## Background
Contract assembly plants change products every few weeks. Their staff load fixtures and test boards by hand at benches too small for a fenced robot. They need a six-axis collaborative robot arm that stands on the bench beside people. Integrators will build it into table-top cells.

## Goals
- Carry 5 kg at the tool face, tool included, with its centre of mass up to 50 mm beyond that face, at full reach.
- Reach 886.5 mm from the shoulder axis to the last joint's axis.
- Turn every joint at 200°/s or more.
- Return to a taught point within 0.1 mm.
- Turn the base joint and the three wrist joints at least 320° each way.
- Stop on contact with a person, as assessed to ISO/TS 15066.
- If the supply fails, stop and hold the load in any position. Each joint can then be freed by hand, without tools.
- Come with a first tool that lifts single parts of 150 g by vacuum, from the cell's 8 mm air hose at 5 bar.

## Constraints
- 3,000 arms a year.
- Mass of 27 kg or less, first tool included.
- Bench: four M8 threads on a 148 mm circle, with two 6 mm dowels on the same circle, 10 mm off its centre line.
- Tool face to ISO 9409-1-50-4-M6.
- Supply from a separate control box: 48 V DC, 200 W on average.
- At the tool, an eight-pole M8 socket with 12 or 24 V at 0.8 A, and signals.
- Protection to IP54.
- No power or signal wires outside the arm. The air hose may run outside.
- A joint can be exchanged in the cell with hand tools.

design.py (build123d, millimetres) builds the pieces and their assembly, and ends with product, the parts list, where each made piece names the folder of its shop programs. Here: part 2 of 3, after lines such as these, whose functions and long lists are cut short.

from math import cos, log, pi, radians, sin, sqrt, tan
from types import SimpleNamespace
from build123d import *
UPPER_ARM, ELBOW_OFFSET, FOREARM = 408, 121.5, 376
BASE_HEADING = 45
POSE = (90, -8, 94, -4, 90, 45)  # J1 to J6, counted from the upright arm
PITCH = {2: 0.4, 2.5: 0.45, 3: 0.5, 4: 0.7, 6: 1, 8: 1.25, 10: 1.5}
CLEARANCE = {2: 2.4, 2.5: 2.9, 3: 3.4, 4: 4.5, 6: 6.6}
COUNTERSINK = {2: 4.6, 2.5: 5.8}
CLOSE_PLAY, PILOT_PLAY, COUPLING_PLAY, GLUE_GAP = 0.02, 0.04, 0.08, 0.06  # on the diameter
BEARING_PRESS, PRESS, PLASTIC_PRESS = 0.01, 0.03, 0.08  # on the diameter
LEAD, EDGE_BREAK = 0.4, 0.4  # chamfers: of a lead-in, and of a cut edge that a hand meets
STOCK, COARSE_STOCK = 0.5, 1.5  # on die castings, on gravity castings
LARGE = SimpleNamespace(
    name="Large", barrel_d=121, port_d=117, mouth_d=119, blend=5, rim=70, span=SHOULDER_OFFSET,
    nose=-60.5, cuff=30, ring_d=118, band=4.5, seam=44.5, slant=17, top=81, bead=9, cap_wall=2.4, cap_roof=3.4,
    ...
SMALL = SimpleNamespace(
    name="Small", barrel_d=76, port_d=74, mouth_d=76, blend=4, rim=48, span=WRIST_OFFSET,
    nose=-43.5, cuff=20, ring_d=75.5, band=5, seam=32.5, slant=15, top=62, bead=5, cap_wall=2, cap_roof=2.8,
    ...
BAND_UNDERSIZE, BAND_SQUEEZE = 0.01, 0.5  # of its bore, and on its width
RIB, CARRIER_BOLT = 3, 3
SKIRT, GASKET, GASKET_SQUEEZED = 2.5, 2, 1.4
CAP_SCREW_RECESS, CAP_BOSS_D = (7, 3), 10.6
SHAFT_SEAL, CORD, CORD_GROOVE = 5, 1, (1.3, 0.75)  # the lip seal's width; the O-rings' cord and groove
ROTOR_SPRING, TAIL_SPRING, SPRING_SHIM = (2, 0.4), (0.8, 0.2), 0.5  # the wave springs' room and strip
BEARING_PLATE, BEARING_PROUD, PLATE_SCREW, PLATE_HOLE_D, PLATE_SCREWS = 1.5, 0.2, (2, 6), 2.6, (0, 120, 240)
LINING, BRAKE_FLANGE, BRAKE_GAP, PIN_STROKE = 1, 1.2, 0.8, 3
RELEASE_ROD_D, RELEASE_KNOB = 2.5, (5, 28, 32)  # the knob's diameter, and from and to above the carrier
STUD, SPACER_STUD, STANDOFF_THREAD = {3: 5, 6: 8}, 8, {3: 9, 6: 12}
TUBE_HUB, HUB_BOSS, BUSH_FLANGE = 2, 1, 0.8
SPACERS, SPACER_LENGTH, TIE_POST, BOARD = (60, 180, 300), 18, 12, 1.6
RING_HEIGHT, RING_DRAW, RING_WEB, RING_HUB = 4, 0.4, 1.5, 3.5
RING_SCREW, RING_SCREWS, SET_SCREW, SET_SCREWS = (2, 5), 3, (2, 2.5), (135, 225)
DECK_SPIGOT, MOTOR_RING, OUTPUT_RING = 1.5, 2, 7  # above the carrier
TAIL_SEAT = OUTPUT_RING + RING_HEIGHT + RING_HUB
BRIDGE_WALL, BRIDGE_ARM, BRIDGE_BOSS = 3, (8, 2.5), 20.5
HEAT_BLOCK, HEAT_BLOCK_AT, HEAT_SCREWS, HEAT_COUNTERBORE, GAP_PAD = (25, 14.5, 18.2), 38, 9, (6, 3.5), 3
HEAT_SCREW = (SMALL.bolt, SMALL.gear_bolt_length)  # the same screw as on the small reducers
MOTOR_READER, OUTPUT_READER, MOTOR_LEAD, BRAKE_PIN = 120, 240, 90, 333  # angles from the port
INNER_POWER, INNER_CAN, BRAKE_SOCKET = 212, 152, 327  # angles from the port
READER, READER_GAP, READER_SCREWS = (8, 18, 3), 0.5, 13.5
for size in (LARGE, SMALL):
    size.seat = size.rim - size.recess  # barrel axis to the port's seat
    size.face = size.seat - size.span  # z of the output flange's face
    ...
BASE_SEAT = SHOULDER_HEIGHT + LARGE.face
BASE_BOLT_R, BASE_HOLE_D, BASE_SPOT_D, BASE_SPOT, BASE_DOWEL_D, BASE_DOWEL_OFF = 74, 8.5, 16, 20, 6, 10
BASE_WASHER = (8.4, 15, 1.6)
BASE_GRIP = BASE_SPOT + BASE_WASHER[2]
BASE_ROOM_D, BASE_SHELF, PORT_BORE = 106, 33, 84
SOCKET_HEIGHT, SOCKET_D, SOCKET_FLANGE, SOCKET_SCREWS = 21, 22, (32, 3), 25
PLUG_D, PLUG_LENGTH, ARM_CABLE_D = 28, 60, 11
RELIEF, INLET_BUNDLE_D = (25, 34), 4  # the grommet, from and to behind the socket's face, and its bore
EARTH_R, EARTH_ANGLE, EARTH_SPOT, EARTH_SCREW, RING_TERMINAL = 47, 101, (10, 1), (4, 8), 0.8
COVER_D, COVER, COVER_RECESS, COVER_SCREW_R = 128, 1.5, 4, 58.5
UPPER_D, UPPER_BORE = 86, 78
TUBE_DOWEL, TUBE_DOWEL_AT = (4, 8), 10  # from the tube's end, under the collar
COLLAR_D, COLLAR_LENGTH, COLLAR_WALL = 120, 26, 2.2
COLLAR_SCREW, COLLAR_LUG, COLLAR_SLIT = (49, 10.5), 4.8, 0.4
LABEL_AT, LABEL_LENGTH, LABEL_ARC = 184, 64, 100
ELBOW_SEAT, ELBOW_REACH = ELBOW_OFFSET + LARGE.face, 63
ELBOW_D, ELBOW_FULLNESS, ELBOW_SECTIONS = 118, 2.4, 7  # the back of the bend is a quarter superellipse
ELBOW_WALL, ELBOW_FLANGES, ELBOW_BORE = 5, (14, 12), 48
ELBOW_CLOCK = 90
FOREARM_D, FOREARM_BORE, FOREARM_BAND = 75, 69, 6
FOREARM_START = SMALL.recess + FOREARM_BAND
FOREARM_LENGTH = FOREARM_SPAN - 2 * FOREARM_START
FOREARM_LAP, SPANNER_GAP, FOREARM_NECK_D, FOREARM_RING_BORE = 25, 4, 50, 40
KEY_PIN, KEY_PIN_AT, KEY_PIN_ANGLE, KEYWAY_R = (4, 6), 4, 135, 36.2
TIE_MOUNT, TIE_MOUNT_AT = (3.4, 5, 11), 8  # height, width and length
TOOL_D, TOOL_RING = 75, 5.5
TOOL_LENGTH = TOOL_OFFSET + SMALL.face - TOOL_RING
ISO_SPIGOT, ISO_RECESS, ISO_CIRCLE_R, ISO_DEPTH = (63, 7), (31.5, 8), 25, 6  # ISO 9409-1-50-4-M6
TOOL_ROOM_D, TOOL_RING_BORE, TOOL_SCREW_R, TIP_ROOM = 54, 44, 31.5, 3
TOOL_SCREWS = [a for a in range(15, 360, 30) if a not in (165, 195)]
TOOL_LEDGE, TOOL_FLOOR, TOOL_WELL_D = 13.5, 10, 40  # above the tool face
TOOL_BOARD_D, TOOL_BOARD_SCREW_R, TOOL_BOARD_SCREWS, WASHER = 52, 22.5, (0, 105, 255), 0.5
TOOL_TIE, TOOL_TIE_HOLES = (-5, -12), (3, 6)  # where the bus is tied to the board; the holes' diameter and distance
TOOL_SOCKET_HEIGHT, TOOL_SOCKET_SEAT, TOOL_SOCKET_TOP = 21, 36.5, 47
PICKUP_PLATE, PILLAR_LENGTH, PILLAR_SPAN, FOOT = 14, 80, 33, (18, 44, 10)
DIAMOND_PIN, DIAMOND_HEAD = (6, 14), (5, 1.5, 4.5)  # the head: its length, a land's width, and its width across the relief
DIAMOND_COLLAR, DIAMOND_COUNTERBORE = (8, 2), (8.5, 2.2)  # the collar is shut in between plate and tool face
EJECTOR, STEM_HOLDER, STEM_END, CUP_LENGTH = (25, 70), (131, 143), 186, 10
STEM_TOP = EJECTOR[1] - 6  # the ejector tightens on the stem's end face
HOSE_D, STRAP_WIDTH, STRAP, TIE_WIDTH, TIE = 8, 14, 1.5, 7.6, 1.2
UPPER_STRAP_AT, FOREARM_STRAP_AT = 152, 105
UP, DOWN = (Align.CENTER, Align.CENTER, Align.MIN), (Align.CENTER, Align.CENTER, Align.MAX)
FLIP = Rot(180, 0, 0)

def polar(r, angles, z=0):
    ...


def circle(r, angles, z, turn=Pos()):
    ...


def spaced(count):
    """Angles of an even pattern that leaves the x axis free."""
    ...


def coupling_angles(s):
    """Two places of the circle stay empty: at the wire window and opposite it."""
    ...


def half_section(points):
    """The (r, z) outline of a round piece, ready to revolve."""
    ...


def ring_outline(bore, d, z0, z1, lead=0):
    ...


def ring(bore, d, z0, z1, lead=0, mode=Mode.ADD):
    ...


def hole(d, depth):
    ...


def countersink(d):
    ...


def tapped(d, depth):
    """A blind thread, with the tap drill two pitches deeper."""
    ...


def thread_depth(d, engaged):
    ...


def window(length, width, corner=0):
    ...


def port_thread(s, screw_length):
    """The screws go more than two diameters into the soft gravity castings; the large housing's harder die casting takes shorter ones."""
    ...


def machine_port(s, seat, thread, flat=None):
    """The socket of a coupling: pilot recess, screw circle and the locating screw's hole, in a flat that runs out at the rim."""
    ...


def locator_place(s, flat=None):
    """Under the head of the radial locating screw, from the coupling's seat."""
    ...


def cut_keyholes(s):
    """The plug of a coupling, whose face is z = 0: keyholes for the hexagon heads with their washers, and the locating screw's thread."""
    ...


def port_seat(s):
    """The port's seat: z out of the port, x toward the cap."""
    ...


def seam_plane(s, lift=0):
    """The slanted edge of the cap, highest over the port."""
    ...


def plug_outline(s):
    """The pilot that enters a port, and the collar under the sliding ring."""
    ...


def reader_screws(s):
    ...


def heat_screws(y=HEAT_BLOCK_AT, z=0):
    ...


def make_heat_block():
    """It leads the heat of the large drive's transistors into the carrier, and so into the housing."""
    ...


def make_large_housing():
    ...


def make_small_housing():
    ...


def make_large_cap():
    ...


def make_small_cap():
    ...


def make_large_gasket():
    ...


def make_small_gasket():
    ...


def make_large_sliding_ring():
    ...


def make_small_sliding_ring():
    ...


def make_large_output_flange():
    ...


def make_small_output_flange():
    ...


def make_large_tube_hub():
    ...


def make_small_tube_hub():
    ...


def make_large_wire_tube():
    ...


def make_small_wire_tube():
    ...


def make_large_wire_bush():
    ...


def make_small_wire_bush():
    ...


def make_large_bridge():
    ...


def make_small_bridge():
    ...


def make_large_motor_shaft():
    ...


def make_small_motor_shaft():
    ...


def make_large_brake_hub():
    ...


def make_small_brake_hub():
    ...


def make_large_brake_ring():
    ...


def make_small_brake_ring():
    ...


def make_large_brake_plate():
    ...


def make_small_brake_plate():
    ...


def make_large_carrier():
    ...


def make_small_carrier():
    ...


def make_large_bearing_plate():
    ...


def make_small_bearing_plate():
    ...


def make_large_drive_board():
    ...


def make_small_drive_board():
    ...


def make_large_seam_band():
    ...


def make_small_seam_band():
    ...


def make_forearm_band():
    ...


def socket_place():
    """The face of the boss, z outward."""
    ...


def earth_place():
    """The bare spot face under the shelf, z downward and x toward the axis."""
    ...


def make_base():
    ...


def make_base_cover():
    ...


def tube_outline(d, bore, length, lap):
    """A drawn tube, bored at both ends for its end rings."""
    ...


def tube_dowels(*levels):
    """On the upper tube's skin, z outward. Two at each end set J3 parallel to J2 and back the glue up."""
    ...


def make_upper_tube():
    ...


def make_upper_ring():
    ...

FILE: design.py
def collar_body(wall=0):
    """The collar as a whole, or with a wall the room in it. It starts at the port's rim."""
    r, neck, top = COLLAR_D / 2 - wall, UPPER_D / 2 + 2.5 - wall / 2, COLLAR_LENGTH - wall
    with BuildPart() as part:
        with BuildSketch(Plane.XZ):
            with BuildLine():
                Polyline((neck, top), (0, top + 4), (0, -5 - wall), (r, 0.3 - wall), (r, 5))
                RadiusArc((r, 5), (neck, top), -50 + wall)
            make_face()
        revolve(axis=Axis.Z)
    return part.part


def collar_lugs():
    """The two lugs on the split face, z into the half."""
    return [Pos(side * COLLAR_SCREW[0], 0, COLLAR_SCREW[1]) * Rot(-90, 0, 0) for side in (1, -1)]


def collar_room():
    with BuildPart() as room:
        add(collar_body(COLLAR_WALL))
        with Locations(*collar_lugs()):
            Cone(3.6, 4.8, 40, align=UP, mode=Mode.SUBTRACT)
        Cylinder(UPPER_D / 2, 3 * COLLAR_LENGTH)
    return room.part


def make_collar_half():
    """Two like halves clamp the tube; each gives one screw its head seat and the other its pilot hole."""
    with BuildPart() as part:
        add(collar_body())
        split(bisect_by=Plane.XZ.offset(-COLLAR_SLIT / 2), keep=Keep.BOTTOM)
        add(collar_room(), mode=Mode.SUBTRACT)
        for lug, d in zip(collar_lugs(), (2.5, 1.7)):
            with Locations(lug * Pos(0, 0, COLLAR_LUG)):
                Cone(2.4, 3.1, 34, align=UP, mode=Mode.SUBTRACT)
                hole(d, COLLAR_LUG)
    return part.part


# ---- Elbow
def elbow_body(wall=0):
    """Round sections fan out from the inside of the bend, from J3's mouth to the forearm's."""
    top, end = ELBOW_SEAT + LARGE.recess + COARSE_STOCK, ELBOW_REACH + SMALL.recess + COARSE_STOCK
    wide, narrow, sections = ELBOW_D / 2, FOREARM_D / 2, []
    for k in range(ELBOW_SECTIONS):
        c, s = (round(f(radians(90 * k / (ELBOW_SECTIONS - 1))), 9) for f in (cos, sin))
        full = (c**ELBOW_FULLNESS + s**ELBOW_FULLNESS) ** (-1 / ELBOW_FULLNESS)
        throat = Vector(end - (end - wide) * c, 0, top - (top - narrow) * s)
        back = Vector(end - (end + wide) * c * full, 0, top - (top + narrow) * s * full)
        across = throat - back
        with BuildSketch(Plane((throat + back) / 2, x_dir=across, z_dir=(across.Z, 0, -across.X))) as section:
            Ellipse(across.length / 2 - wall, min(narrow + (wide - narrow) * c**2, across.length / 2) - wall)
        sections.append(section.sketch)
    with BuildPart() as part:
        loft(sections)
    return part.part


def elbow_seats():
    """Toward J3 and toward the forearm."""
    return Pos(0, 0, ELBOW_SEAT) * Rot(0, 0, ELBOW_CLOCK), Plane((ELBOW_REACH, 0, 0), x_dir=(0, 1, 0), z_dir=(1, 0, 0)).location


def elbow_room(prints=10):
    """The sand core, which leaves a flange inside each mouth."""
    with BuildPart() as room:
        add(elbow_body(ELBOW_WALL))
        for seat, flange in zip(elbow_seats(), ELBOW_FLANGES):
            split(bisect_by=Plane(seat).offset(-flange), keep=Keep.BOTTOM)
        for s, seat, flange, d in zip((LARGE, SMALL), elbow_seats(), ELBOW_FLANGES, (PORT_BORE, ELBOW_BORE)):
            with Locations(seat * Pos(0, 0, COARSE_STOCK)):
                Cylinder(d / 2, COARSE_STOCK + flange + 1, align=DOWN)
                Cylinder(s.pilot_d / 2 - COARSE_STOCK, prints, align=UP)
    return room.part


def make_elbow():
    with BuildPart() as part:
        add(elbow_body())
        add(elbow_room(), mode=Mode.SUBTRACT)
        for s, seat in zip((LARGE, SMALL), elbow_seats()):
            machine_port(s, seat, port_thread(s, s.bolt_length))
    return part.part


# ---- Forearm
def make_forearm_tube():
    with BuildPart() as part:
        revolve(half_section(tube_outline(FOREARM_D, FOREARM_BORE, FOREARM_LENGTH, FOREARM_LAP)), Axis.Z)
        # One keyway for the pins of both rings sets J4 parallel to J3
        Box(KEYWAY_R, KEY_PIN[0] + CLOSE_PLAY, FOREARM_LENGTH, align=(Align.MIN, Align.CENTER, Align.MIN), mode=Mode.SUBTRACT)
    return part.part


def forearm_ring_outline():
    spigot, bore, top = FOREARM_BORE / 2 - GLUE_GAP, FOREARM_RING_BORE / 2, FOREARM_START + FOREARM_LAP
    return [(bore + 1, 0), *plug_outline(SMALL)[:-1], (SMALL.lip_d / 2, FOREARM_START), (spigot, FOREARM_START), (spigot, top - 1), (spigot - 1, top),
            (spigot - 3.5, top), (spigot - 3.5, FOREARM_START + 9), (bore, FOREARM_START + 4), (bore, 1)]


def key_pin_place():
    """The pin's outer end, z outward."""
    return Rot(0, 0, KEY_PIN_ANGLE) * Pos(KEYWAY_R - 0.2, 0, FOREARM_START + KEY_PIN_AT) * Rot(0, 90, 0)


def make_forearm_ring():
    with BuildPart() as part:
        revolve(half_section(forearm_ring_outline()), Axis.Z)
        ring(FOREARM_NECK_D, FOREARM_D, SMALL.washer_seat, SMALL.washer_seat + SPANNER_GAP, mode=Mode.SUBTRACT)
        cut_keyholes(SMALL)
        with Locations(key_pin_place()):
            hole(KEY_PIN[0] - PRESS, KEY_PIN[1])
            hole(KEY_PIN[0] - 0.2, KEY_PIN[1] + 1)
    return part.part


# ---- Tool end
def tool_ring_outline():
    r, spigot, bore, pilot = TOOL_D / 2, (TOOL_ROOM_D - PILOT_PLAY) / 2, TOOL_RING_BORE / 2, SMALL.pilot_d / 2
    return [(bore, -TOOL_RING - 2), (spigot - LEAD, -TOOL_RING - 2), (spigot, LEAD - TOOL_RING - 2), (spigot, -TOOL_RING), (r - LEAD, -TOOL_RING), (r, LEAD - TOOL_RING),
            (r, SMALL.recess), (pilot + LEAD, SMALL.recess), (pilot, SMALL.recess - LEAD), (pilot, 0), (bore, 0)]


def make_tool_ring():
    with BuildPart() as part:
        revolve(half_section(tool_ring_outline()), Axis.Z)
        machine_port(SMALL, Pos(), TOOL_RING)
        with Locations(*polar(TOOL_SCREW_R, TOOL_SCREWS)):
            hole(CLEARANCE[2.5], TOOL_RING)
            countersink(COUNTERSINK[2.5])
    return part.part


def tool_flange_outline():
    r, spigot, recess, room = TOOL_D / 2, ISO_SPIGOT[0] / 2, ISO_RECESS[0] / 2, TOOL_ROOM_D / 2
    return [(recess + LEAD, 0), (spigot - LEAD, 0), (spigot, LEAD), (spigot, ISO_SPIGOT[1]), (r - 1, ISO_SPIGOT[1]), (r, ISO_SPIGOT[1] + 1),
            (r, TOOL_LENGTH - LEAD), (r - LEAD, TOOL_LENGTH), (room + LEAD, TOOL_LENGTH), (room, TOOL_LENGTH - LEAD), (room, TOOL_LEDGE),
            (TOOL_WELL_D / 2, TOOL_LEDGE), (TOOL_WELL_D / 2, TOOL_FLOOR), (0, TOOL_FLOOR), (0, ISO_RECESS[1]), (recess, ISO_RECESS[1]), (recess, LEAD)]


def tool_socket_place():
    return Pos(-TOOL_SOCKET_SEAT, 0, TOOL_SOCKET_HEIGHT) * Rot(0, -90, 0)


def make_tool_flange():
    """On its tool face, ISO 9409-1-50-4-M6."""
    with BuildPart() as part:
        revolve(half_section(tool_flange_outline()), Axis.Z)
        with Locations(Rot(180, 0, 0)):
            with Locations(*polar(ISO_CIRCLE_R, spaced(4))):
                tapped(6, thread_depth(6, ISO_DEPTH))
            with Locations((-ISO_CIRCLE_R, 0)):
                hole(6, ISO_DEPTH)
                hole(5.8, ISO_DEPTH + 1)
        with Locations(*polar(TOOL_SCREW_R, TOOL_SCREWS, TOOL_LENGTH)):
            tapped(2.5, thread_depth(2.5, 5))
        with Locations(*polar(SMALL.coupling_r, coupling_angles(SMALL), TOOL_LENGTH)):  # room for the coupling screws' tips
            hole(CLEARANCE[SMALL.bolt], TIP_ROOM)
        with Locations(*polar(TOOL_BOARD_SCREW_R, TOOL_BOARD_SCREWS, TOOL_LEDGE)):
            tapped(2.5, thread_depth(2.5, 6 - BOARD))
        with Locations(tool_socket_place()):
            hole(8, TOOL_SOCKET_SEAT - TOOL_ROOM_D / 2 + 1)
            Cylinder(6, 2, align=UP, mode=Mode.SUBTRACT)
    return part.part


def tool_tie_holes():
    return [(TOOL_TIE[0], TOOL_TIE[1] + side * TOOL_TIE_HOLES[1] / 2, 0) for side in (1, -1)]


def make_tool_board():
    with BuildPart() as part:
        with BuildSketch():
            Circle(TOOL_BOARD_D / 2)
            with Locations(*polar(TOOL_BOARD_SCREW_R, TOOL_BOARD_SCREWS)):
                Circle(1.35, mode=Mode.SUBTRACT)
            with Locations(*tool_tie_holes()):
                Circle(TOOL_TIE_HOLES[0] / 2, mode=Mode.SUBTRACT)
        extrude(amount=BOARD)
    return part.part


# ---- Vacuum pick-up
def pickup_plate_outline():
    r, pilot = ISO_SPIGOT[0] / 2, (ISO_RECESS[0] - PILOT_PLAY) / 2
    return [(0, -4), (pilot - LEAD, -4), (pilot, LEAD - 4), (pilot, 0), (r - LEAD, 0), (r, LEAD), (r, PICKUP_PLATE - 1), (r - 1, PICKUP_PLATE), (0, PICKUP_PLATE)]


def make_pickup_plate():
    with BuildPart() as part:
        revolve(half_section(pickup_plate_outline()), Axis.Z)
        with Locations(*polar(ISO_CIRCLE_R, spaced(4), PICKUP_PLATE)):
            hole(CLEARANCE[6], PICKUP_PLATE)
        with Locations((-ISO_CIRCLE_R, 0, PICKUP_PLATE)):
            hole(DIAMOND_PIN[0] - PRESS, PICKUP_PLATE)
        with Locations(Pos(-ISO_CIRCLE_R, 0) * FLIP):
            hole(*DIAMOND_COUNTERBORE)
        with Locations(*polar(PILLAR_SPAN / 2, (90, 270), PICKUP_PLATE)):
            tapped(6, thread_depth(6, STUD[6]))
    return part.part


def make_pickup_foot():
    with BuildPart() as part:
        Box(*FOOT, align=UP)
        with Locations(*polar(PILLAR_SPAN / 2, (90, 270), FOOT[2])):
            hole(CLEARANCE[6], FOOT[2])
        with Locations((0, 0, FOOT[2])):
            hole(10, FOOT[2])
    return part.part


# ---- Standard parts
def screw(kind, d, length):
    """On the face that bears on the work; a countersunk one on its top."""
    low = {2: (3.8, 1.3), 2.5: (4.7, 1.5), 3: (5.7, 2), 6: (10.5, 4)}
    full = {2: (3.8, 1.5), 2.2: (4.2, 1.5), 2.5: (4.5, 2), 3: (5.5, 2.5), 4: (7, 3), 6: (10, 5), 8: (13, 6)}
    head, key = (low if kind in ("ISO7380", "ISO10642") else full)[d]
    with BuildPart() as part:
        Cylinder(d / 2, length, align=DOWN)
        if kind == "ISO4017":
            with BuildSketch():
                RegularPolygon(head / 2, 6, major_radius=False)
            extrude(amount={3: 2, 4: 2.8}[d])
            return part.part
        if kind == "ISO10642":
            Cone(d / 2, 1.12 * d, 0.62 * d, align=DOWN)
            height = 0
        else:
            height = {"ISO4762": d, "ISO7380": 0.55 * d, "TAPPING": 0.8 * d}[kind]
            Cylinder(head / 2, height, align=UP)
            fillet(part.edges().sort_by(Axis.Z)[-1], (0.1 if kind == "ISO4762" else 0.4) * d)
        with BuildSketch(Plane.XY.offset(height)):
            RegularPolygon(key / 2, 6, major_radius=False)
        extrude(amount=-0.4 * d, mode=Mode.SUBTRACT)
    return part.part


def coupling_screw(s, length):
    """ISO 10644, on the washer's face. The thread is rolled after the washer is on, and so keeps it under the head."""
    with BuildPart() as part:
        Cylinder(s.washer[0] / 2, s.washer[1], align=UP)
        with Locations((0, 0, s.washer[1])):
            add(screw("ISO4017", s.bolt, length))
    return part.part


def sleeve(bore, d, length, lead=0.2):
    with BuildPart() as part:
        ring(bore, d, 0, length, lead)
    return part.part


def turned(outline):
    with BuildPart() as part:
        revolve(half_section(outline), Axis.Z)
    return part.part


def dowel(d, length):
    return turned([(0, 0), (0.4 * d, 0), (d / 2, 0.1 * d), (d / 2, length - 0.1 * d), (0.4 * d, length), (0, length)])


def diamond_pin(d, length):
    """On its head's end. The head bears on two lands only, toward y: it sets the pick-up's angle, and leaves the centring to the pilot."""
    (head, land, waist), r = DIAMOND_HEAD, (d - CLOSE_PLAY) / 2
    collar, shank = DIAMOND_COLLAR[0] / 2, head + DIAMOND_COLLAR[1]
    with BuildPart() as part:
        revolve(half_section([(0, 0), (0.4 * d, 0), (r, 0.1 * d), (r, head), (collar, head), (collar, shank), (d / 2, shank),
                              (d / 2, length - 0.1 * d), (0.4 * d, length), (0, length)]), Axis.Z)
        with BuildSketch():
            Circle(d)
            half = [(land / 2, -sqrt(r**2 - land**2 / 4)), (waist / 2, 0), (land / 2, sqrt(r**2 - land**2 / 4)), (0, r + 1)]
            Polygon(*half, *[(-x, -y) for x, y in half], align=None, mode=Mode.SUBTRACT)
        extrude(amount=head, mode=Mode.SUBTRACT)
    return part.part


def set_screw(d, length):
    with BuildPart() as part:
        Cylinder(d / 2, length, align=DOWN)
        with BuildSketch():
            RegularPolygon(0.45, 6, major_radius=False)
        extrude(amount=-0.4 * d, mode=Mode.SUBTRACT)
    return part.part


def o_ring(bore):
    with BuildPart() as part:
        Torus((bore + CORD) / 2, CORD / 2)
    return part.part


def ball_track(s, gap):
    """The row of a bearing's balls, as a bead that runs in the inner ring's groove."""
    r, middle, ball = s.inner_ring_d / 2 + gap, s.bearing_width / 2, s.bearing_width / 5
    return [(r, middle - ball), (r - ball / 2, middle - ball / 2), (r - ball / 2, middle + ball / 2), (r, middle + ball)]


def inner_ring(s):
    bore, r, width = s.journal_d / 2, s.inner_ring_d / 2, s.bearing_width
    return turned([(bore + 0.2, 0), (r, 0), *ball_track(s, 0), (r, width), (bore + 0.2, width), (bore, width - 0.2), (bore, 0.2)])


def outer_ring(s):
    """With its balls and shields."""
    bore, land, r, width = s.inner_ring_d / 2 + 0.05, s.bearing_d / 2 - 1.5, s.bearing_d / 2, s.bearing_width
    return turned([(bore, 0.3), (land, 0.3), (land, 0), (r - 0.3, 0), (r, 0.3), (r, width - 0.3), (r - 0.3, width), (land, width),
                   (land, width - 0.3), (bore, width - 0.3), *ball_track(s, 0.05)[::-1]])


def standoff(d, flats, length, stud=None):
    with BuildPart() as part:
        with BuildSketch():
            RegularPolygon(flats / 2, 6, major_radius=False)
        extrude(amount=length)
        Cylinder(d / 2, stud or STUD[d], align=DOWN)
        with Locations((0, 0, length)):
            hole(d, STANDOFF_THREAD[d])
    return part.part


def circlip(groove_d, thickness):
    with BuildPart() as part:
        ring(groove_d - 0.3, groove_d + 4.5, 0, thickness)
        with Locations((0, groove_d / 2)):
            Box(2.5, 8, 4, mode=Mode.SUBTRACT)
    return part.part


def stop_ring(s):
    groove_d, thickness = s.stop_ring
    with BuildPart() as part:
        ring(s.bearing_d - 3, groove_d + 0.3, 0, thickness)
        with Locations((0, groove_d / 2)):
            Box(5, 8, 4, mode=Mode.SUBTRACT)
    return part.part


def wave_spring(bore, d, room, strip):
    """Drawn a little higher than the room that it is squeezed into."""
    crest = room - 0.6 * strip
    wave = [(k * (bore + d) / 16, crest * (0.5 + 0.5 * cos(radians(90 * k)))) for k in range(-6, 7)]
    with BuildPart() as part:
        with BuildSketch(Plane.XZ):
            with BuildLine():
                under, over = Spline(*wave), Spline(*[(x, z + strip) for x, z in wave])
                Line(under @ 0, over @ 0)
                Line(under @ 1, over @ 1)
            make_face()
        extrude(amount=d, both=True)
        ring(bore, d, -1, 4, mode=Mode.INTERSECT)
    return part.part


def disc_spring(d, bore, thickness, cone):
    """Drawn free, on its inner rim."""
    return turned([(bore / 2, 0), (d / 2, cone), (d / 2, cone + thickness), (bore / 2, thickness)])


def disc_newtons(d, bore, thickness, cone, travel):
    """By DIN 2092. Both discs work on the flat top of their curve, so that wear and tolerance hardly change the force."""
    ratio = d / bore
    k1 = ((ratio - 1) / ratio) ** 2 / ((ratio + 1) / (ratio - 1) - 2 / log(ratio)) / pi
    return 905500 * thickness * travel * ((cone - travel) * (cone - travel / 2) + thickness**2) / (k1 * d**2)


# ---- Bought units of a joint, in the module's coordinates
def flexspline(s):
    r, inside, brim = (s.gear_d - CLOSE_PLAY) / 2, s.flex_d / 2 - 0.5, s.gear_seat - s.brim
    clamp = s.gear_bolt_r - 2 * s.bolt
    with BuildPart() as part:
        revolve(half_section([(inside, s.cam_face), (inside + 0.5, s.cam_face), (inside + 0.5, brim + 1), (clamp, brim + 1), (clamp, brim), (r, brim),
                              (r, s.gear_seat - LEAD), (r - LEAD, s.gear_seat), (clamp, s.gear_seat), (clamp, brim + 1.5), (inside, brim + 1.5)]), Axis.Z)
        ring(s.brim_seal_d, s.brim_seal_d + 2 * CORD_GROOVE[0], s.gear_seat - CORD_GROOVE[1], s.gear_seat, mode=Mode.SUBTRACT)
        with Locations(*polar(s.gear_bolt_r, spaced(s.ribs), s.gear_seat)):
            hole(CLEARANCE[s.bolt], s.brim)
    return part.part


def roller_race(s, gap):
    """The vee of the crossed rollers' track."""
    r, middle = s.spline_d / 2 + 0.5 + gap, s.roller_face + s.roller_width / 2
    return [(r, s.roller_face), (r, middle - 2.5), (r + 2.5, middle), (r, middle + 2.5), (r, s.roller_face + s.roller_width - 0.5)]


def roller_outer_ring(s):
    r, top = (s.gear_d - CLOSE_PLAY) / 2, s.roller_face + s.roller_width
    with BuildPart() as part:
        revolve(half_section([(r, s.roller_face), (r, top), (s.spline_d / 2 + 1, top), *roller_race(s, 0.05)[::-1]]), Axis.Z)
        with Locations(*polar(s.gear_bolt_r, spaced(s.ribs), top)):
            hole(CLEARANCE[s.bolt], s.roller_width)
    return part.part


def roller_inner_ring(s):
    bore = s.flex_d / 2 + 1
    with BuildPart() as part:
        revolve(half_section([*roller_race(s, 0), (bore, s.roller_face + s.roller_width - 0.5), (bore, s.roller_face)]), Axis.Z)
        with Locations(*polar(s.output_bolt_r, spaced(s.output_bolts), s.roller_face + 8)):
            hole(s.bolt, 8)
    return part.part


def circular_spline(s):
    bore, pilot, r, rebate = s.flex_d / 2 + 0.1, (s.spline_pilot_d + CLOSE_PLAY) / 2, s.spline_d / 2, s.spline_pilot_d / 2 + CORD_GROOVE[0]
    low, floor, top = s.spline_face, s.spline_face + CORD_GROOVE[1], s.roller_face
    with BuildPart() as part:
        revolve(half_section([(bore, s.cam_face), (pilot, s.cam_face), (pilot, floor), (rebate, floor), (rebate, low), (r, low), (r, top), (bore, top)]), Axis.Z)
        with Locations(*polar(s.output_bolt_r, spaced(s.output_bolts), top)):
            hole(CLEARANCE[s.bolt], top - low)
    return part.part


def wave_generator(s):
    """A rigid hub with a pilot for the shaft, and a ground nose round the screws' heads for the seal."""
    bore, pilot, nose, r, hub = s.shaft_bore / 2, (s.end_d + CLOSE_PLAY) / 2, s.cam_seal[0] / 2, s.flex_d / 2 - 0.6, s.journal_d / 2 + 3
    tip, back, top = s.face + s.seal_floor + 0.7, s.roller_face - 0.5, s.shaft_end + s.cam_pilot
    with BuildPart() as part:
        revolve(half_section([(bore, s.cam_face), (nose - 1.1, s.cam_face), (nose - 1.1, tip), (nose - 0.3, tip), (nose, tip + 0.8), (nose, s.cam_face), (r, s.cam_face),
                              (r, back), (hub, back), (hub, top), (pilot + LEAD, top), (pilot, top - LEAD), (pilot, s.shaft_end), (bore, s.shaft_end)]), Axis.Z)
        with Locations(*polar(s.end_screw_r, spaced(s.cam_screws), s.shaft_end)):
            hole(CLEARANCE[s.cam_screw[0]], s.cam_web)
    return part.part


def stator(s):
    r, bore, coil, (low, high) = (s.stator_d - GLUE_GAP) / 2, s.stator_bore / 2, s.stator_d / 2 - 2.2, s.stack
    return turned([(bore + 1, low - s.end_turns), (coil - 1, low - s.end_turns), (coil, low - s.end_turns + 1), (coil, low),
                   (r - LEAD, low), (r, low + LEAD), (r, high), (coil, high),
                   (coil, high + s.end_turns - 0.5), (coil - 0.5, high + s.end_turns), (bore + 1, high + s.end_turns), (bore, high), (bore, low)])


def lip_seal(bore, d, width):
    """On its open side, which faces the grease."""
    r, shaft = d / 2 + 0.1, bore / 2
    return turned([(shaft - 0.1, 0), (shaft + 0.7, 0), (shaft + 1.3, width - 1), (r - 1, width - 1), (r - 1, 0), (r, 0), (r, width), (shaft + 0.6, width), (shaft - 0.1, 0.6)])


def solenoid(s):
    """On the carrier, with its threaded nose through it."""
    d, height, nose = s.solenoid
    pin, room, rod = s.pin_d / 2 + 0.05, s.pin_d / 2 + 1.05, RELEASE_ROD_D / 2 + 0.05
    return turned([(pin, -s.plate - s.spigot), (nose / 2, -s.plate - s.spigot), (nose / 2, 0), (d / 2, 0), (d / 2, height - 0.5), (d / 2 - 0.5, height),
                   (rod, height), (rod, 8 + PIN_STROKE), (room, 8 + PIN_STROKE), (room, 2), (pin, 2)])

def brake_pin(s):
    """Drawn pulled in, as it stands under power. With the cap off, the knob above the board releases the brake by hand."""
    r, tip, rod, (knob, low, high) = s.pin_d / 2, s.star + s.star_thick + BRAKE_GAP - s.deck, RELEASE_ROD_D / 2, RELEASE_KNOB
    return turned([(0, tip), (r - LEAD, tip), (r, tip + LEAD), (r, 2 + PIN_STROKE), (r + 1, 2 + PIN_STROKE), (r + 1, 8 + PIN_STROKE), (rod, 8 + PIN_STROKE),
                   (rod, low), (knob / 2, low), (knob / 2, high - LEAD), (knob / 2 - LEAD, high), (0, high)])


def motor_encoder_ring(s):
    """Its web stands clear of the shaft's end, so that the screws clamp the rear bearing's inner ring through its hub."""
    bore, pilot, r, heads, hub = s.shaft_bore / 2, (s.end_d + CLOSE_PLAY) / 2, s.encoder_d / 2, s.end_screw_r + 2.3, s.inner_ring_d / 2
    foot = s.rear_seat + s.bearing_width - s.deck - MOTOR_RING
    with BuildPart() as part:
        revolve(half_section([(bore, 0), (pilot, 0), (pilot, foot), (hub, foot), (hub, 0), (r, 0), (r, RING_HEIGHT), (heads, RING_HEIGHT),
                              (heads, RING_WEB), (bore, RING_WEB)]), Axis.Z)
        with Locations(*polar(s.end_screw_r, spaced(RING_SCREWS), RING_WEB)):
            hole(CLEARANCE[RING_SCREW[0]], RING_WEB)
    return part.part


def set_screws(s):
    """In the hub of the output encoder's ring, z outward."""
    return circle(s.tube_seat_d / 2 + SET_SCREW[1], SET_SCREWS, RING_HEIGHT + RING_HUB / 2, Rot(0, 90, 0))


def output_encoder_ring(s):
    bore, hub, land, r, top = (s.tail.journal_d + CLOSE_PLAY) / 2, s.tail.journal_d / 2 + SET_SCREW[1], s.tail.inner_ring_d / 2, s.encoder_d / 2, RING_HEIGHT + RING_HUB
    with BuildPart() as part:
        revolve(half_section([(bore + 0.2, 0), (r, 0), (r, RING_HEIGHT), (hub, RING_HEIGHT), (hub, top - 0.3), (land, top - 0.3), (land, top), (bore, top), (bore, 0.2)]), Axis.Z)
        with Locations(*set_screws(s)):
            hole(SET_SCREW[0], SET_SCREW[1] + 1)
    return part.part


def reader(ring_at):
    with BuildPart() as part:
        Box(*READER, align=UP)
        Box(READER[0], 8.5, ring_at + RING_HEIGHT, align=UP)
        with Locations((0, 0, READER[2])), GridLocations(0, READER_SCREWS, 1, 2):
            hole(CLEARANCE[2], READER[2])
    return part.part


# ---- Other bought parts
def make_gap_pad():
    with BuildPart() as part:
        Box(*HEAT_BLOCK[:2], GAP_PAD, align=UP)
    return part.part


def make_base_socket():
    with BuildPart() as part:
        extrude(window(SOCKET_FLANGE[0], SOCKET_FLANGE[0], 3), SOCKET_FLANGE[1])
        Cylinder(SOCKET_D / 2 - 0.2, 14, align=DOWN)
        Cylinder(11.5, 16, align=UP)
        with Locations((0, 0, SOCKET_FLANGE[1])), GridLocations(SOCKET_SCREWS, SOCKET_SCREWS, 2, 2):
            hole(CLEARANCE[3], SOCKET_FLANGE[1])
    return part.part


def make_base_grommet():
    """Slit, and pushed into the socket's bore from inside: it keeps J1's twist off the crimps."""
    r, plug, (near, far) = INLET_BUNDLE_D / 2, SOCKET_D / 2 + 0.5, RELIEF
    with BuildPart() as part:
        revolve(half_section([(r, -far), (plug, -far), (plug, -near - 1), (plug - 1, -near), (r + 4, -near), (r, -near - 4)]), Axis.Z)
        with Locations((plug / 2 + 1, 0, -far)):
            Box(plug, 0.3, far, align=UP, mode=Mode.SUBTRACT)
    return part.part


def make_base_plug():
    r = PLUG_D / 2
    with BuildPart() as part:
        revolve(half_section([(11.5, 0), (r - 1, 0), (r, 1), (r, 17), (r - 1, 18), (r - 2.5, 18), (r - 2.5, 38), (r - 4, 42),
                              (r - 4, PLUG_LENGTH - 2), (r - 6, PLUG_LENGTH), (0, PLUG_LENGTH), (0, 9), (11.5, 9)]), Axis.Z)
        with Locations((0, 0, 9)), PolarLocations(r + 0.6, 16):
            Cylinder(1.3, 12, mode=Mode.SUBTRACT)
        with BuildSketch(Plane.XY.offset(PLUG_LENGTH - 15)):
            RegularPolygon(r - 2, 6, major_radius=False)
        extrude(amount=10)
    return part.part


def make_tool_socket():
    return turned([(0, -9), (4, -9), (4, 0), (5.5, 0), (5.5, 1.5), (4, 1.5), (4, 8.5), (0, 8.5)])


def make_socket_cap():
    height = TOOL_SOCKET_TOP - TOOL_SOCKET_SEAT - 1.5
    with BuildPart() as part:
        revolve(half_section([(4, 0), (6.5, 0), (6.5, height - 1), (5.5, height), (0, height), (0, height - 1.2), (4, height - 1.2)]), Axis.Z)
        with PolarLocations(6.7, 18):
            Cylinder(0.6, height, align=UP, mode=Mode.SUBTRACT)
    return part.part


def make_label():
    with BuildPart() as part:
        revolve(half_section(ring_outline(UPPER_D + 0.04, UPPER_D + 0.5, 0, LABEL_LENGTH)), Axis.Z, LABEL_ARC)
    return part.part


def hose_r(d):
    return d / 2 + STRAP + HOSE_D / 2


def strap(d):
    """Once round the link, and once round the hose."""
    with BuildPart() as part:
        with BuildSketch():
            for grow, mode in ((STRAP, Mode.ADD), (0, Mode.SUBTRACT)):
                Circle(d / 2 + grow, mode=mode)
                with Locations((hose_r(d), 0)):
                    Circle(HOSE_D / 2 + 1.2 * grow, mode=mode)
        extrude(amount=STRAP_WIDTH / 2, both=True)
    return part.part


def make_cable_tie():
    with BuildPart() as part:
        ring(FOREARM_D, FOREARM_D + 2 * TIE, -TIE_WIDTH / 2, TIE_WIDTH / 2)
        with Locations((FOREARM_D / 2 + 3.5, 0)):
            Box(6.5, 10, TIE_WIDTH + 3)
    return part.part


def make_tie_mount():
    """Its thin foot follows the forearm ring's bore."""
    r, (height, width, length) = FOREARM_RING_BORE / 2 - 0.02, TIE_MOUNT
    with BuildPart() as part:
        ring(2 * r - 1.6, 2 * r, -length / 2, length / 2)
        with Locations((-r, 0)):
            Box(r, length, length, mode=Mode.INTERSECT)
        with Locations((height / 2 + 0.2 - r, 0)):
            Box(height - 0.4, width, length - 3)
            Box(1.2, length, 3.5, mode=Mode.SUBTRACT)
    return part.part


def make_suction_stem():
    foot = PICKUP_PLATE + PILLAR_LENGTH + FOOT[2]
    return turned([(5, STEM_TOP), (5, foot), (7.5, foot), (7.5, foot + 4), (4, foot + 4), (4, STEM_HOLDER[0]), (10, STEM_HOLDER[0]), (11, STEM_HOLDER[0] + 1),
                   (11, STEM_HOLDER[1] - 1), (10, STEM_HOLDER[1]), (4, STEM_HOLDER[1]), (4, STEM_END), (2.5, STEM_END), (2.5, STEM_END + 2), (2.9, STEM_END + 2),
                   (2.5, STEM_END + 4), (1.5, STEM_END + 4), (1.5, STEM_TOP)])


def make_ejector():
    top, low = EJECTOR
    with BuildPart() as part:
        revolve(half_section([(1.5, top), (5, top), (7, top + 4), (7, low), (5, low), (5, STEM_TOP), (1.5, STEM_TOP)]), Axis.Z)
        with Locations(Pos(0, 0, top + 15) * Rot(0, -90, 0)):
            Cylinder(5.5, 20, align=UP)
            Cylinder(1.4, 20, align=UP, mode=Mode.SUBTRACT)
    return part.part


def make_suction_cup():
    """Stretched over the stem's barb. It holds 5 N, enough for parts of 150 g."""
    return turned([(2.4, 0), (4.5, 0), (4.5, 4), (3.2, 6.5), (5.5, CUP_LENGTH), (4.6, CUP_LENGTH), (1.5, 6.5), (1.5, 4), (2.4, 4), (2.8, 2), (2.4, 2)])


# ---- Where everything stands
SIZES = [LARGE] * 3 + [SMALL] * 3
base_at = Rot(0, 0, BASE_HEADING)
out1 = base_at * Pos(0, 0, BASE_SEAT)
j1 = out1 * Pos(0, 0, -LARGE.face) * Rot(0, 0, POSE[0])
out2 = j1 * port_seat(LARGE)
j2 = out2 * Pos(0, 0, -LARGE.face) * Rot(0, 0, POSE[1])
j3 = j2 * Pos(UPPER_ARM, 0) * Rot(0, 0, 180)
elbow_at = j3 * Pos(0, 0, -ELBOW_OFFSET) * Rot(0, 0, 180 + POSE[2])
out3 = elbow_at * elbow_seats()[0]
j4 = elbow_at * Pos(FOREARM, 0) * Rot(0, 180, 0)
out4 = j4 * Rot(0, 0, POSE[3]) * Pos(0, 0, SMALL.face)
j5 = out4 * port_seat(SMALL).inverse()
out5 = j5 * Rot(0, 0, POSE[4]) * Pos(0, 0, SMALL.face)
j6 = out5 * port_seat(SMALL).inverse()
out6 = j6 * Rot(0, 0, POSE[5]) * Pos(0, 0, SMALL.face)
MODULES, OUTPUTS = [j1, j2, j3, j4, j5, j6], [out1, out2, out3, out4, out5, out6]
upper_ends = [j2 * port_seat(LARGE), j3 * port_seat(LARGE)]
forearm_ends = [elbow_at * elbow_seats()[1], j4 * port_seat(SMALL)]
housing_ports = [out2, *upper_ends, forearm_ends[1], out4, out5]
tool_at = out6 * Pos(0, 0, -TOOL_RING - TOOL_LENGTH)
pickup_at = tool_at * Rot(180, 0, 0)
socket_at, earth_at = base_at * socket_place(), base_at * earth_place()
plug_at = socket_at * Pos(0, 0, 7)
upper_strap_at = upper_ends[0] * Pos(0, 0, UPPER_STRAP_AT - LARGE.seat) * Rot(0, 0, 90)
forearm_strap_at = forearm_ends[0] * Pos(0, 0, FOREARM_STRAP_AT - ELBOW_REACH) * Rot(0, 0, 125)


def point(frame, x=0, y=0, z=0):
    return [round(v, 3) for v in (frame * Pos(x, y, z)).position]


def way(frame, x=0, y=0, z=1):
    return [round(v, 6) for v in (frame * Pos(x, y, z)).position - frame.position]


def at(frames, piece, *spots):
    """A copy of the piece at each spot of each frame."""
    return [frame * spot * piece for frame in frames for spot in spots or [Pos()]]


def in_each_module(frames, piece, spots):
    """Copies of a piece that both module sizes share."""
    return [frame * spot * piece for s, frame in zip(SIZES, frames) for spot in spots(s)]


def level(z):
    return Pos(0, 0, z)


def locators(s, seats):
    return [seat * locator_place(s, s.mouth_seat if seat in housing_ports else s.locator_seat) for seat in seats]


def lining_levels(s):
    return [level(s.brake_face - LINING), level(s.star - LINING)]


def upper_bush_place(s):
    return level(s.deck + s.bridge_top - HUB_BOSS) * FLIP


def solenoid_place(s):
    return Rot(0, 0, BRAKE_PIN) * Pos(s.pin_r, 0, s.deck)


# ---- Wiring
PHASES, ENCODER_NETS = ["U", "V", "W"], ["+3V3", "GND", "SCK", "MISO", "MOSI"]
TOOL_NETS = ["GND", "+24V", "IO0", "IO1", "IO2", "AI0", "AI1", "IO3"]
TOOL_SOCKETS = {"J1": (13, 3, 270), "J2": (2, 14, None), "J3": (-7, 0, 180)}


def board_sockets(s):
    """x and y of each socket's mouth on a drive board, and the way it faces; None faces up."""
    facing = lambda r, angle, turn=0: (*polar(r, [angle])[0][:2], None if turn is None else angle + turn)
    return {"J1": facing(s.channel_r - s.terminal_room, 0), "J3": (s.channel_r - 11, 11.5, None),  # power and CAN by the port
            "J2": facing(s.terminal_r, INNER_POWER, 180), "J4": facing(s.terminal_r - 2, INNER_CAN, None),  # power and CAN by the wire tube
            "J5": facing(s.channel_r - s.motor_plug_room, MOTOR_LEAD), "J9": (-s.window[0], s.board_d / 2 - 8, None),  # motor and its thermistor
            "J6": facing(s.board_d / 2 - 6, BRAKE_SOCKET, None),
            **{ref: facing(s.board_d / 2 - 5, angle) for ref, angle in zip(("J7", "J8"), s.encoder_sockets)}}  # under the rim, where the housing is low


def slack_loop(s):
    """The bus under the cap: a spiral from its tie on the board's post back to the wire tube. s.loop is its angle, inner radius and height over the board."""
    (angle, inner, height), outer, top = s.loop, s.spacer_r - 3 - s.bundle_d / 2, s.board + BOARD
    return [Rot(0, 0, SPACERS[-1] + angle * k / 5) * Pos(outer - (outer - inner) * (k / 5) ** 2, 0, top + (height if k else TIE_POST - 2.5)) for k in range(6)]


# Free lengths of the runs
LARGE.runs = dict(motor=70, thermistor=70, brake=36, encoder=37, tube_power=50, tube_can=80, tied_power=28, tied_can=36)
SMALL.runs = dict(motor=55, thermistor=65, brake=32, encoder=30, tube_power=28, tube_can=45, port_power=35, port_can=51, tied_power=22, tied_can=39)
BUS_RUNS = [(345,), (315,), (400,), (385, 263, 55), (208,), (208,), (215,)]
TOOL_RUNS, INLET_RUN, EARTH_RUN, ARM_CABLE_RUN = dict(power=27, can=45, socket=20), 17, 72, 101
TIED = (0, 1, 2, 4, 5)  # the modules in which the bus from the port is tied to a post; J4's is tied in the forearm


def tie_posts():
    """On the carriers, by the port; then on the boards, each in the place of the third screw."""
    return [*(MODULES[k] * Pos(SIZES[k].post_r, 0, SIZES[k].deck) for k in TIED),
            *(frame * place for s, frame in zip(SIZES, MODULES) for place in circle(s.spacer_r, SPACERS[-1:], s.board + BOARD))]


if __name__ == "__main__":
    L, S = LARGE, SMALL
    large, small, large_out, small_out = MODULES[:3], MODULES[3:], OUTPUTS[:3], OUTPUTS[3:]
    assembly = Compound(children=[
        base_at * make_base(),  # Base-1
        base_at * level(COVER_RECESS - COVER) * make_base_cover(),  # Base cover-1
        *at([base_at], screw("ISO7380", 3, 6), *circle(COVER_SCREW_R, spaced(4), COVER_RECESS - COVER, FLIP)),  # Cover screw
        *at([base_at], sleeve(*BASE_WASHER, 0), *circle(BASE_BOLT_R, spaced(4), BASE_SPOT)),  # Base washer
        *at([base_at], screw("ISO4762", 8, BASE_GRIP), *circle(BASE_BOLT_R, spaced(4), BASE_GRIP)),  # Base bolt
        earth_at * level(RING_TERMINAL) * screw("ISO4762", *EARTH_SCREW),  # Earth screw-1
        socket_at * make_base_socket(),  # Base socket-1
        *at([socket_at], screw("ISO7380", 3, 8), *circle(SOCKET_SCREWS / sqrt(2), spaced(4), SOCKET_FLANGE[1])),  # Socket screw
        socket_at * make_base_grommet(),  # Base grommet-1
        plug_at * make_base_plug(),  # Base plug-1
        *at(large, make_large_housing()),  # Large housing
        *at(large, make_large_cap()),  # Large cap
        *at(large, make_large_gasket(), seam_plane(L, SKIRT).location),  # Large gasket
        *at(large, make_large_seam_band(), level(L.nose - L.band - BAND_SQUEEZE)),  # Large seam band
        *at(large_out, make_large_sliding_ring(), level(L.recess)),  # Large sliding ring
        *at(large_out, make_large_output_flange()),  # Large output flange
        *at(large_out, screw("ISO4762", L.bolt, L.output_bolt_length), *circle(L.output_bolt_r, spaced(L.output_bolts), L.bolt + 0.5, FLIP)),  # Large flange screw
        *at(large, flexspline(L)),  # Large flexspline
        *at(large, roller_outer_ring(L)),  # Large roller outer ring
        *at(large_out, roller_inner_ring(L), level(-L.face)),  # Large roller inner ring
        *at(large_out, circular_spline(L), level(-L.face)),  # Large circular spline
        *at(large, wave_generator(L)),  # Large wave generator
        *at(large, screw("ISO4762", L.bolt, L.gear_bolt_length), *circle(L.gear_bolt_r, spaced(L.ribs), L.roller_face, FLIP)),  # Large reducer screw
        *at(large, o_ring(L.brim_seal_d), level(L.gear_seat - CORD_GROOVE[1] / 2)),  # Large brim O-ring
        *at(large_out, o_ring(L.spline_pilot_d), level(L.flange + CORD_GROOVE[1] / 2)),  # Large flange O-ring
        *at(large, make_large_motor_shaft()),  # Large motor shaft
        *at(large, screw("ISO4762", *L.cam_screw), *circle(L.end_screw_r, spaced(L.cam_screws), L.cam_face, FLIP)),  # Large cam screw
        *at(large, stop_ring(L), level(L.stop_face - L.stop_ring[1])),  # Large snap ring
        *at(large, lip_seal(L.end_d, L.bearing_d, SHAFT_SEAL), level(L.seal_seat)),  # Large shaft seal
        *at(large_out, lip_seal(*L.cam_seal), level(L.hub_height) * FLIP),  # Large output seal
        *at(large, inner_ring(L), level(L.front_seat), level(L.rear_seat)),  # Large bearing inner
        *at(large, outer_ring(L), level(L.front_seat), level(L.rear_seat)),  # Large bearing outer
        *at(large, wave_spring(L.bearing_d - 5, L.bearing_d - 0.4, *ROTOR_SPRING), level(L.stop_face + SPRING_SHIM)),  # Large bearing spring
        *at(large, sleeve(*L.shim, SPRING_SHIM, 0), level(L.stop_face)),  # Large spring shim
        *at(large, make_large_bearing_plate(), level(L.plate_face)),  # Large bearing plate
        *at(large, stator(L)),  # Large stator
        *at(large, sleeve(L.rotor_seat_d + GLUE_GAP, L.stator_bore - 1, L.rotor[1] - L.rotor[0]), level(L.rotor[0])),  # Large rotor
        *at(large, make_large_brake_hub()),  # Large brake hub
        *at(large, make_large_brake_ring(), level(L.star) * Rot(0, 0, BRAKE_PIN)),  # Large brake ring
        *at(large, sleeve(*L.lining, LINING, 0), *lining_levels(L)),  # Large brake lining
        *at(large, make_large_brake_plate(), level(L.brake_plate)),  # Large brake plate
        *at(large, disc_spring(*L.disc), level(L.clip_seat - L.disc_travel / 2)),  # Large brake spring
        *at(large, circlip(*L.hub_clip), level(L.clip_seat - L.hub_clip[1])),  # Large brake circlip
        *at(large, solenoid(L), solenoid_place(L)),  # Large solenoid
        *at(large, brake_pin(L), solenoid_place(L)),  # Large brake pin
        *at(large, make_large_carrier(), level(L.deck)),  # Large carrier
        *at(large, screw("ISO4762", CARRIER_BOLT, L.carrier_screw_length), *circle(L.carrier_screw_r, L.carrier_screws, L.deck)),  # Large carrier screw
        *at(large, motor_encoder_ring(L), level(L.deck + MOTOR_RING)),  # Large motor encoder ring
        *at(large, output_encoder_ring(L), level(L.deck + OUTPUT_RING)),  # Large output encoder ring
        *at(large_out, make_large_tube_hub()),  # Large tube hub
        *at(large_out, make_large_wire_tube()),  # Large wire tube
        *at(large_out + [frame * upper_bush_place(L) for frame in large], make_large_wire_bush()),  # Large wire bush
        *at(large, inner_ring(L.tail), level(L.deck + TAIL_SEAT)),  # Large tail bearing inner
        *at(large, outer_ring(L.tail), level(L.deck + TAIL_SEAT)),  # Large tail bearing outer
        *at(large, wave_spring(L.tail.bearing_d - 3, L.tail.bearing_d - 0.4, *TAIL_SPRING), level(L.deck + TAIL_SEAT + L.tail.bearing_width)),  # Large tail spring
        *at(large, make_large_bridge(), level(L.deck)),  # Large bridge
        *at(large, make_large_drive_board(), level(L.board)),  # Large drive board
        *at(large, standoff(3, 5.5, L.standoff_length), *circle(L.standoff_r, L.standoffs, L.deck, Rot(0, 0, 30))),  # Large standoff
        *at(small, make_small_housing()),  # Small housing
        *at(small, make_small_cap()),  # Small cap
        *at(small, make_small_gasket(), seam_plane(S, SKIRT).location),  # Small gasket
        *at(small, make_small_seam_band(), level(S.nose - S.band - BAND_SQUEEZE)),  # Small seam band
        *at(small_out, make_small_sliding_ring(), level(S.recess)),  # Small sliding ring
        *at(small_out, make_small_output_flange()),  # Small output flange
        *at(small_out, screw("ISO4762", S.bolt, S.output_bolt_length), *circle(S.output_bolt_r, spaced(S.output_bolts), S.bolt + 0.5, FLIP)),  # Small flange screw
        *at(small, flexspline(S)),  # Small flexspline
        *at(small, roller_outer_ring(S)),  # Small roller outer ring
        *at(small_out, roller_inner_ring(S), level(-S.face)),  # Small roller inner ring
        *at(small_out, circular_spline(S), level(-S.face)),  # Small circular spline
        *at(small, wave_generator(S)),  # Small wave generator
        *at(small, screw("ISO4762", S.bolt, S.gear_bolt_length), *circle(S.gear_bolt_r, spaced(S.ribs), S.roller_face, FLIP)),  # Small reducer screw
        *at(small, o_ring(S.brim_seal_d), level(S.gear_seat - CORD_GROOVE[1] / 2)),  # Small brim O-ring
        *at(small_out, o_ring(S.spline_pilot_d), level(S.flange + CORD_GROOVE[1] / 2)),  # Small flange O-ring
        *at(small, make_small_motor_shaft()),  # Small motor shaft
        *at(small, screw("ISO4762", *S.cam_screw), *circle(S.end_screw_r, spaced(S.cam_screws), S.cam_face, FLIP)),  # Small cam screw
        *at(small, stop_ring(S), level(S.stop_face - S.stop_ring[1])),  # Small snap ring
        *at(small, lip_seal(S.end_d, S.bearing_d, SHAFT_SEAL), level(S.seal_seat)),  # Small shaft seal
        *at(small_out, lip_seal(*S.cam_seal), level(S.hub_height) * FLIP),  # Small output seal
        *at(small, inner_ring(S), level(S.front_seat), level(S.rear_seat)),  # Small bearing inner
        *at(small, outer_ring(S), level(S.front_seat), level(S.rear_seat)),  # Small bearing outer
        *at(small, wave_spring(S.bearing_d - 5, S.bearing_d - 0.4, *ROTOR_SPRING), level(S.stop_face + SPRING_SHIM)),  # Small bearing spring
        *at(small, sleeve(*S.shim, SPRING_SHIM, 0), level(S.stop_face)),  # Small spring shim
        *at(small, make_small_bearing_plate(), level(S.plate_face)),  # Small bearing plate
        *at(small, stator(S)),  # Small stator
        *at(small, sleeve(S.rotor_seat_d + GLUE_GAP, S.stator_bore - 1, S.rotor[1] - S.rotor[0]), level(S.rotor[0])),  # Small rotor
        *at(small, make_small_brake_hub()),  # Small brake hub
        *at(small, make_small_brake_ring(), level(S.star) * Rot(0, 0, BRAKE_PIN)),  # Small brake ring
        *at(small, sleeve(*S.lining, LINING, 0), *lining_levels(S)),  # Small brake lining
        *at(small, make_small_brake_plate(), level(S.brake_plate)),  # Small brake plate
        *at(small, disc_spring(*S.disc), level(S.clip_seat - S.disc_travel / 2)),  # Small brake spring
        *at(small, circlip(*S.hub_clip), level(S.clip_seat - S.hub_clip[1])),  # Small brake circlip
        *at(small, solenoid(S), solenoid_place(S)),  # Small solenoid
        *at(small, brake_pin(S), solenoid_place(S)),  # Small brake pin
        *at(small, make_small_carrier(), level(S.deck)),  # Small carrier
        *at(small, screw("ISO4762", CARRIER_BOLT, S.carrier_screw_length), *circle(S.carrier_screw_r, S.carrier_screws, S.deck)),  # Small carrier screw
        *at(small, motor_encoder_ring(S), level(S.deck + MOTOR_RING)),  # Small motor encoder ring
        *at(small, output_encoder_ring(S), level(S.deck + OUTPUT_RING)),  # Small output encoder ring
        *at(small_out, make_small_tube_hub()),  # Small tube hub
        *at(small_out, make_small_wire_tube()),  # Small wire tube
        *at(small_out + [frame * upper_bush_place(S) for frame in small], make_small_wire_bush()),  # Small wire bush
        *at(small, inner_ring(S.tail), level(S.deck + TAIL_SEAT)),  # Small tail bearing inner
        *at(small, outer_ring(S.tail), level(S.deck + TAIL_SEAT)),  # Small tail bearing outer
        *at(small, wave_spring(S.tail.bearing_d - 3, S.tail.bearing_d - 0.4, *TAIL_SPRING), level(S.deck + TAIL_SEAT + S.tail.bearing_width)),  # Small tail spring
        *at(small, make_small_bridge(), level(S.deck)),  # Small bridge
        *at(small, make_small_drive_board(), level(S.board)),  # Small drive board
        *at(small, standoff(3, 5.5, S.standoff_length), *circle(S.standoff_r, S.standoffs, S.deck, Rot(0, 0, 30))),  # Small standoff
        *in_each_module(MODULES, reader(MOTOR_RING), lambda s: circle(s.reader_r, [MOTOR_READER], s.deck)),  # Motor encoder head
        *in_each_module(MODULES, reader(OUTPUT_RING), lambda s: circle(s.reader_r, [OUTPUT_READER], s.deck)),  # Output encoder head
        *in_each_module(MODULES, screw("ISO4762", 2, 6), lambda s: [Pos(p) * level(s.deck + READER[2]) for p in reader_screws(s)]),  # Encoder screw
        *in_each_module(MODULES, screw("ISO4762", *RING_SCREW), lambda s: circle(s.end_screw_r, spaced(RING_SCREWS), s.deck + MOTOR_RING + RING_WEB)),  # Ring screw
        *in_each_module(MODULES, screw("ISO10642", *PLATE_SCREW), lambda s: circle(s.plate_screw_r, PLATE_SCREWS, s.plate_face + 0.06, FLIP)),  # Bearing plate screw
        *in_each_module(MODULES, set_screw(*SET_SCREW), lambda s: [level(s.deck + OUTPUT_RING) * place for place in set_screws(s)]),  # Ring set screw
        *in_each_module(MODULES, standoff(3, 5, SPACER_LENGTH, SPACER_STUD), lambda s: circle(s.spacer_r, SPACERS, s.deck + BRIDGE_WALL)),  # Board spacer
        *at(tie_posts(), standoff(3, 5, TIE_POST, SPACER_STUD)),  # Tie post
        *at(large, make_heat_block(), Pos(0, HEAT_BLOCK_AT, L.deck)),  # Heat block
        *at(large, screw("ISO4762", *HEAT_SCREW), *map(Pos, heat_screws(z=L.deck + HEAT_BLOCK[2] - HEAT_COUNTERBORE[1]))),  # Heat block screw
        *at(large, make_gap_pad(), Pos(0, HEAT_BLOCK_AT, L.deck + HEAT_BLOCK[2])),  # Thermal pad
        *in_each_module(MODULES, screw("ISO7380", 3, 6), lambda s: circle(s.spacer_r, SPACERS[:-1], s.board + BOARD)),  # Board screw
        *in_each_module(MODULES, sleeve(3.05, 6, WASHER, 0), lambda s: circle(s.standoff_r, s.standoffs, s.top - CAP_SCREW_RECESS[1])),  # Cap washer
        *in_each_module(MODULES, screw("ISO4762", 3, 8), lambda s: circle(s.standoff_r, s.standoffs, s.top - CAP_SCREW_RECESS[1] + WASHER)),  # Cap screw
        *in_each_module(OUTPUTS, screw("ISO10642", 2, 5), lambda s: circle(s.hub_screw_r, spaced(4), 0.06, FLIP)),  # Hub screw
        *at([out1, out3], coupling_screw(L, L.bolt_length), *circle(L.coupling_r, coupling_angles(L), L.washer_seat)),  # Large coupling screw
        *at([out2], coupling_screw(L, L.port_bolt_length), *circle(L.coupling_r, coupling_angles(L), L.washer_seat)),  # Port coupling screw
        *at(small_out + forearm_ends, coupling_screw(S, S.bolt_length), *circle(S.coupling_r, coupling_angles(S), S.washer_seat)),  # Small coupling screw
        *at(locators(L, large_out + upper_ends), screw("ISO7380", L.locator, L.locator_length)),  # Large locating screw
        *at(locators(S, small_out + forearm_ends), screw("ISO7380", S.locator, S.locator_length)),  # Small locating screw
        upper_ends[0] * level(L.flange) * make_upper_tube(),  # Upper tube-1
        *at(upper_ends, make_upper_ring()),  # Upper ring
        *at(upper_ends, screw("ISO4762", L.bolt, L.port_bolt_length), *circle(L.coupling_r, coupling_angles(L), L.flange)),  # Upper ring screw
        *at(upper_ends, dowel(*TUBE_DOWEL), *(place * FLIP for place in tube_dowels(L.flange + TUBE_DOWEL_AT))),  # Tube dowel
        *at(upper_ends, make_collar_half(), *circle(0, (0, 180), L.recess)),  # Collar half
        *at(upper_ends, screw("TAPPING", 2.2, 9.5), *circle(0, (0, 180), L.recess, collar_lugs()[0] * level(COLLAR_LUG))),  # Collar screw
        upper_ends[0] * level(LABEL_AT - L.seat) * Rot(0, 0, 180 - LABEL_ARC / 2) * make_label(),  # Rating label-1
        elbow_at * make_elbow(),  # Elbow-1
        forearm_ends[0] * level(FOREARM_START) * Rot(0, 0, KEY_PIN_ANGLE) * make_forearm_tube(),  # Forearm tube-1
        *at(forearm_ends, make_forearm_ring()),  # Forearm ring
        *at(forearm_ends, dowel(*KEY_PIN), key_pin_place() * FLIP),  # Key pin
        *at(forearm_ends, make_tie_mount(), level(TIE_MOUNT_AT)),  # Tie mount
        *at(forearm_ends, make_forearm_band(), level(S.recess - BAND_SQUEEZE / 2)),  # Forearm band
        out6 * make_tool_ring(),  # Tool ring-1
        *at([out6], screw("ISO10642", 2.5, 10), *circle(TOOL_SCREW_R, TOOL_SCREWS, -0.1)),  # Tool ring screw
        tool_at * make_tool_flange(),  # Tool flange-1
        *at([tool_at], sleeve(2.7, 6, WASHER, 0), *circle(TOOL_BOARD_SCREW_R, TOOL_BOARD_SCREWS, TOOL_LEDGE)),  # Board washer
        tool_at * level(TOOL_LEDGE + WASHER) * make_tool_board(),  # Tool board-1
        *at([tool_at], screw("ISO7380", 2.5, 6), *circle(TOOL_BOARD_SCREW_R, TOOL_BOARD_SCREWS, TOOL_LEDGE + WASHER + BOARD)),  # Tool board screw
        tool_at * tool_socket_place() * make_tool_socket(),  # Tool socket-1
        tool_at * tool_socket_place() * level(1.5) * make_socket_cap(),  # Socket cap-1
        pickup_at * make_pickup_plate(),  # Pickup plate-1
        pickup_at * Pos(-ISO_CIRCLE_R, 0, DIAMOND_COUNTERBORE[1] - DIAMOND_COLLAR[1] - DIAMOND_HEAD[0]) * diamond_pin(*DIAMOND_PIN),  # Pickup dowel-1
        *at([pickup_at], screw("ISO4762", 6, 20), *circle(ISO_CIRCLE_R, spaced(4), PICKUP_PLATE)),  # Pickup screw
        *at([pickup_at], standoff(6, 10, PILLAR_LENGTH), *circle(PILLAR_SPAN / 2, (90, 270), PICKUP_PLATE)),  # Pickup pillar
        pickup_at * level(PICKUP_PLATE + PILLAR_LENGTH) * make_pickup_foot(),  # Pickup foot-1
        *at([pickup_at], screw("ISO7380", 6, 20), *circle(PILLAR_SPAN / 2, (90, 270), PICKUP_PLATE + PILLAR_LENGTH + FOOT[2])),  # Foot screw
        pickup_at * make_suction_stem(),  # Suction stem-1
        pickup_at * make_ejector(),  # Ejector-1
        pickup_at * level(STEM_END) * make_suction_cup(),  # Suction cup-1
        upper_strap_at * strap(UPPER_D),  # Upper strap-1
        forearm_strap_at * strap(FOREARM_D),  # Forearm strap-1
        forearm_strap_at * level(-STRAP_WIDTH / 2 - TIE_WIDTH / 2 - 2) * Rot(0, 0, 135) * make_cable_tie(),  # Cable tie-1
    ])

    ORANGE, BLACK_PLASTIC, BLACK_METAL = "#f28c00 paint", "#1d1d1f plastic", "black anodised"
    LINKS = ["base", "shoulder", "upper arm", "forearm", "wrist 1", "wrist 2", "tool end"]
    HOUSING_LINK, OUTPUT_LINK = (1, 2, 2, 3, 4, 5), (0, 1, 3, 4, 5, 6)

    def made(name, material, finish, **more):
        return {name: {"folder": name.lower().replace(" ", "_"), "material": material, "finish": finish, **more}}

    def bought(name, what, finish="blackened steel", **more):
        return {name: {"bought": what, "finish": finish, **more}}

    def by(*sizes):
        return " x ".join(map(str, sizes))

    def thread(male, d, z0, z1, pitch=None, x=0, y=0):
        return {"male": male, "d": d, "pitch": pitch or PITCH[d], "from": [x, y, z0], "to": [x, y, z1]}

    def bought_standoff(name, d, length, material, stud=None):
        return bought(name, f"hexagon standoff M{d} x {length}, male-female", "nickel", material=material,
                      threads=[thread(True, d, 0, -(stud or STUD[d])), thread(False, d, length, length - STANDOFF_THREAD[d])])
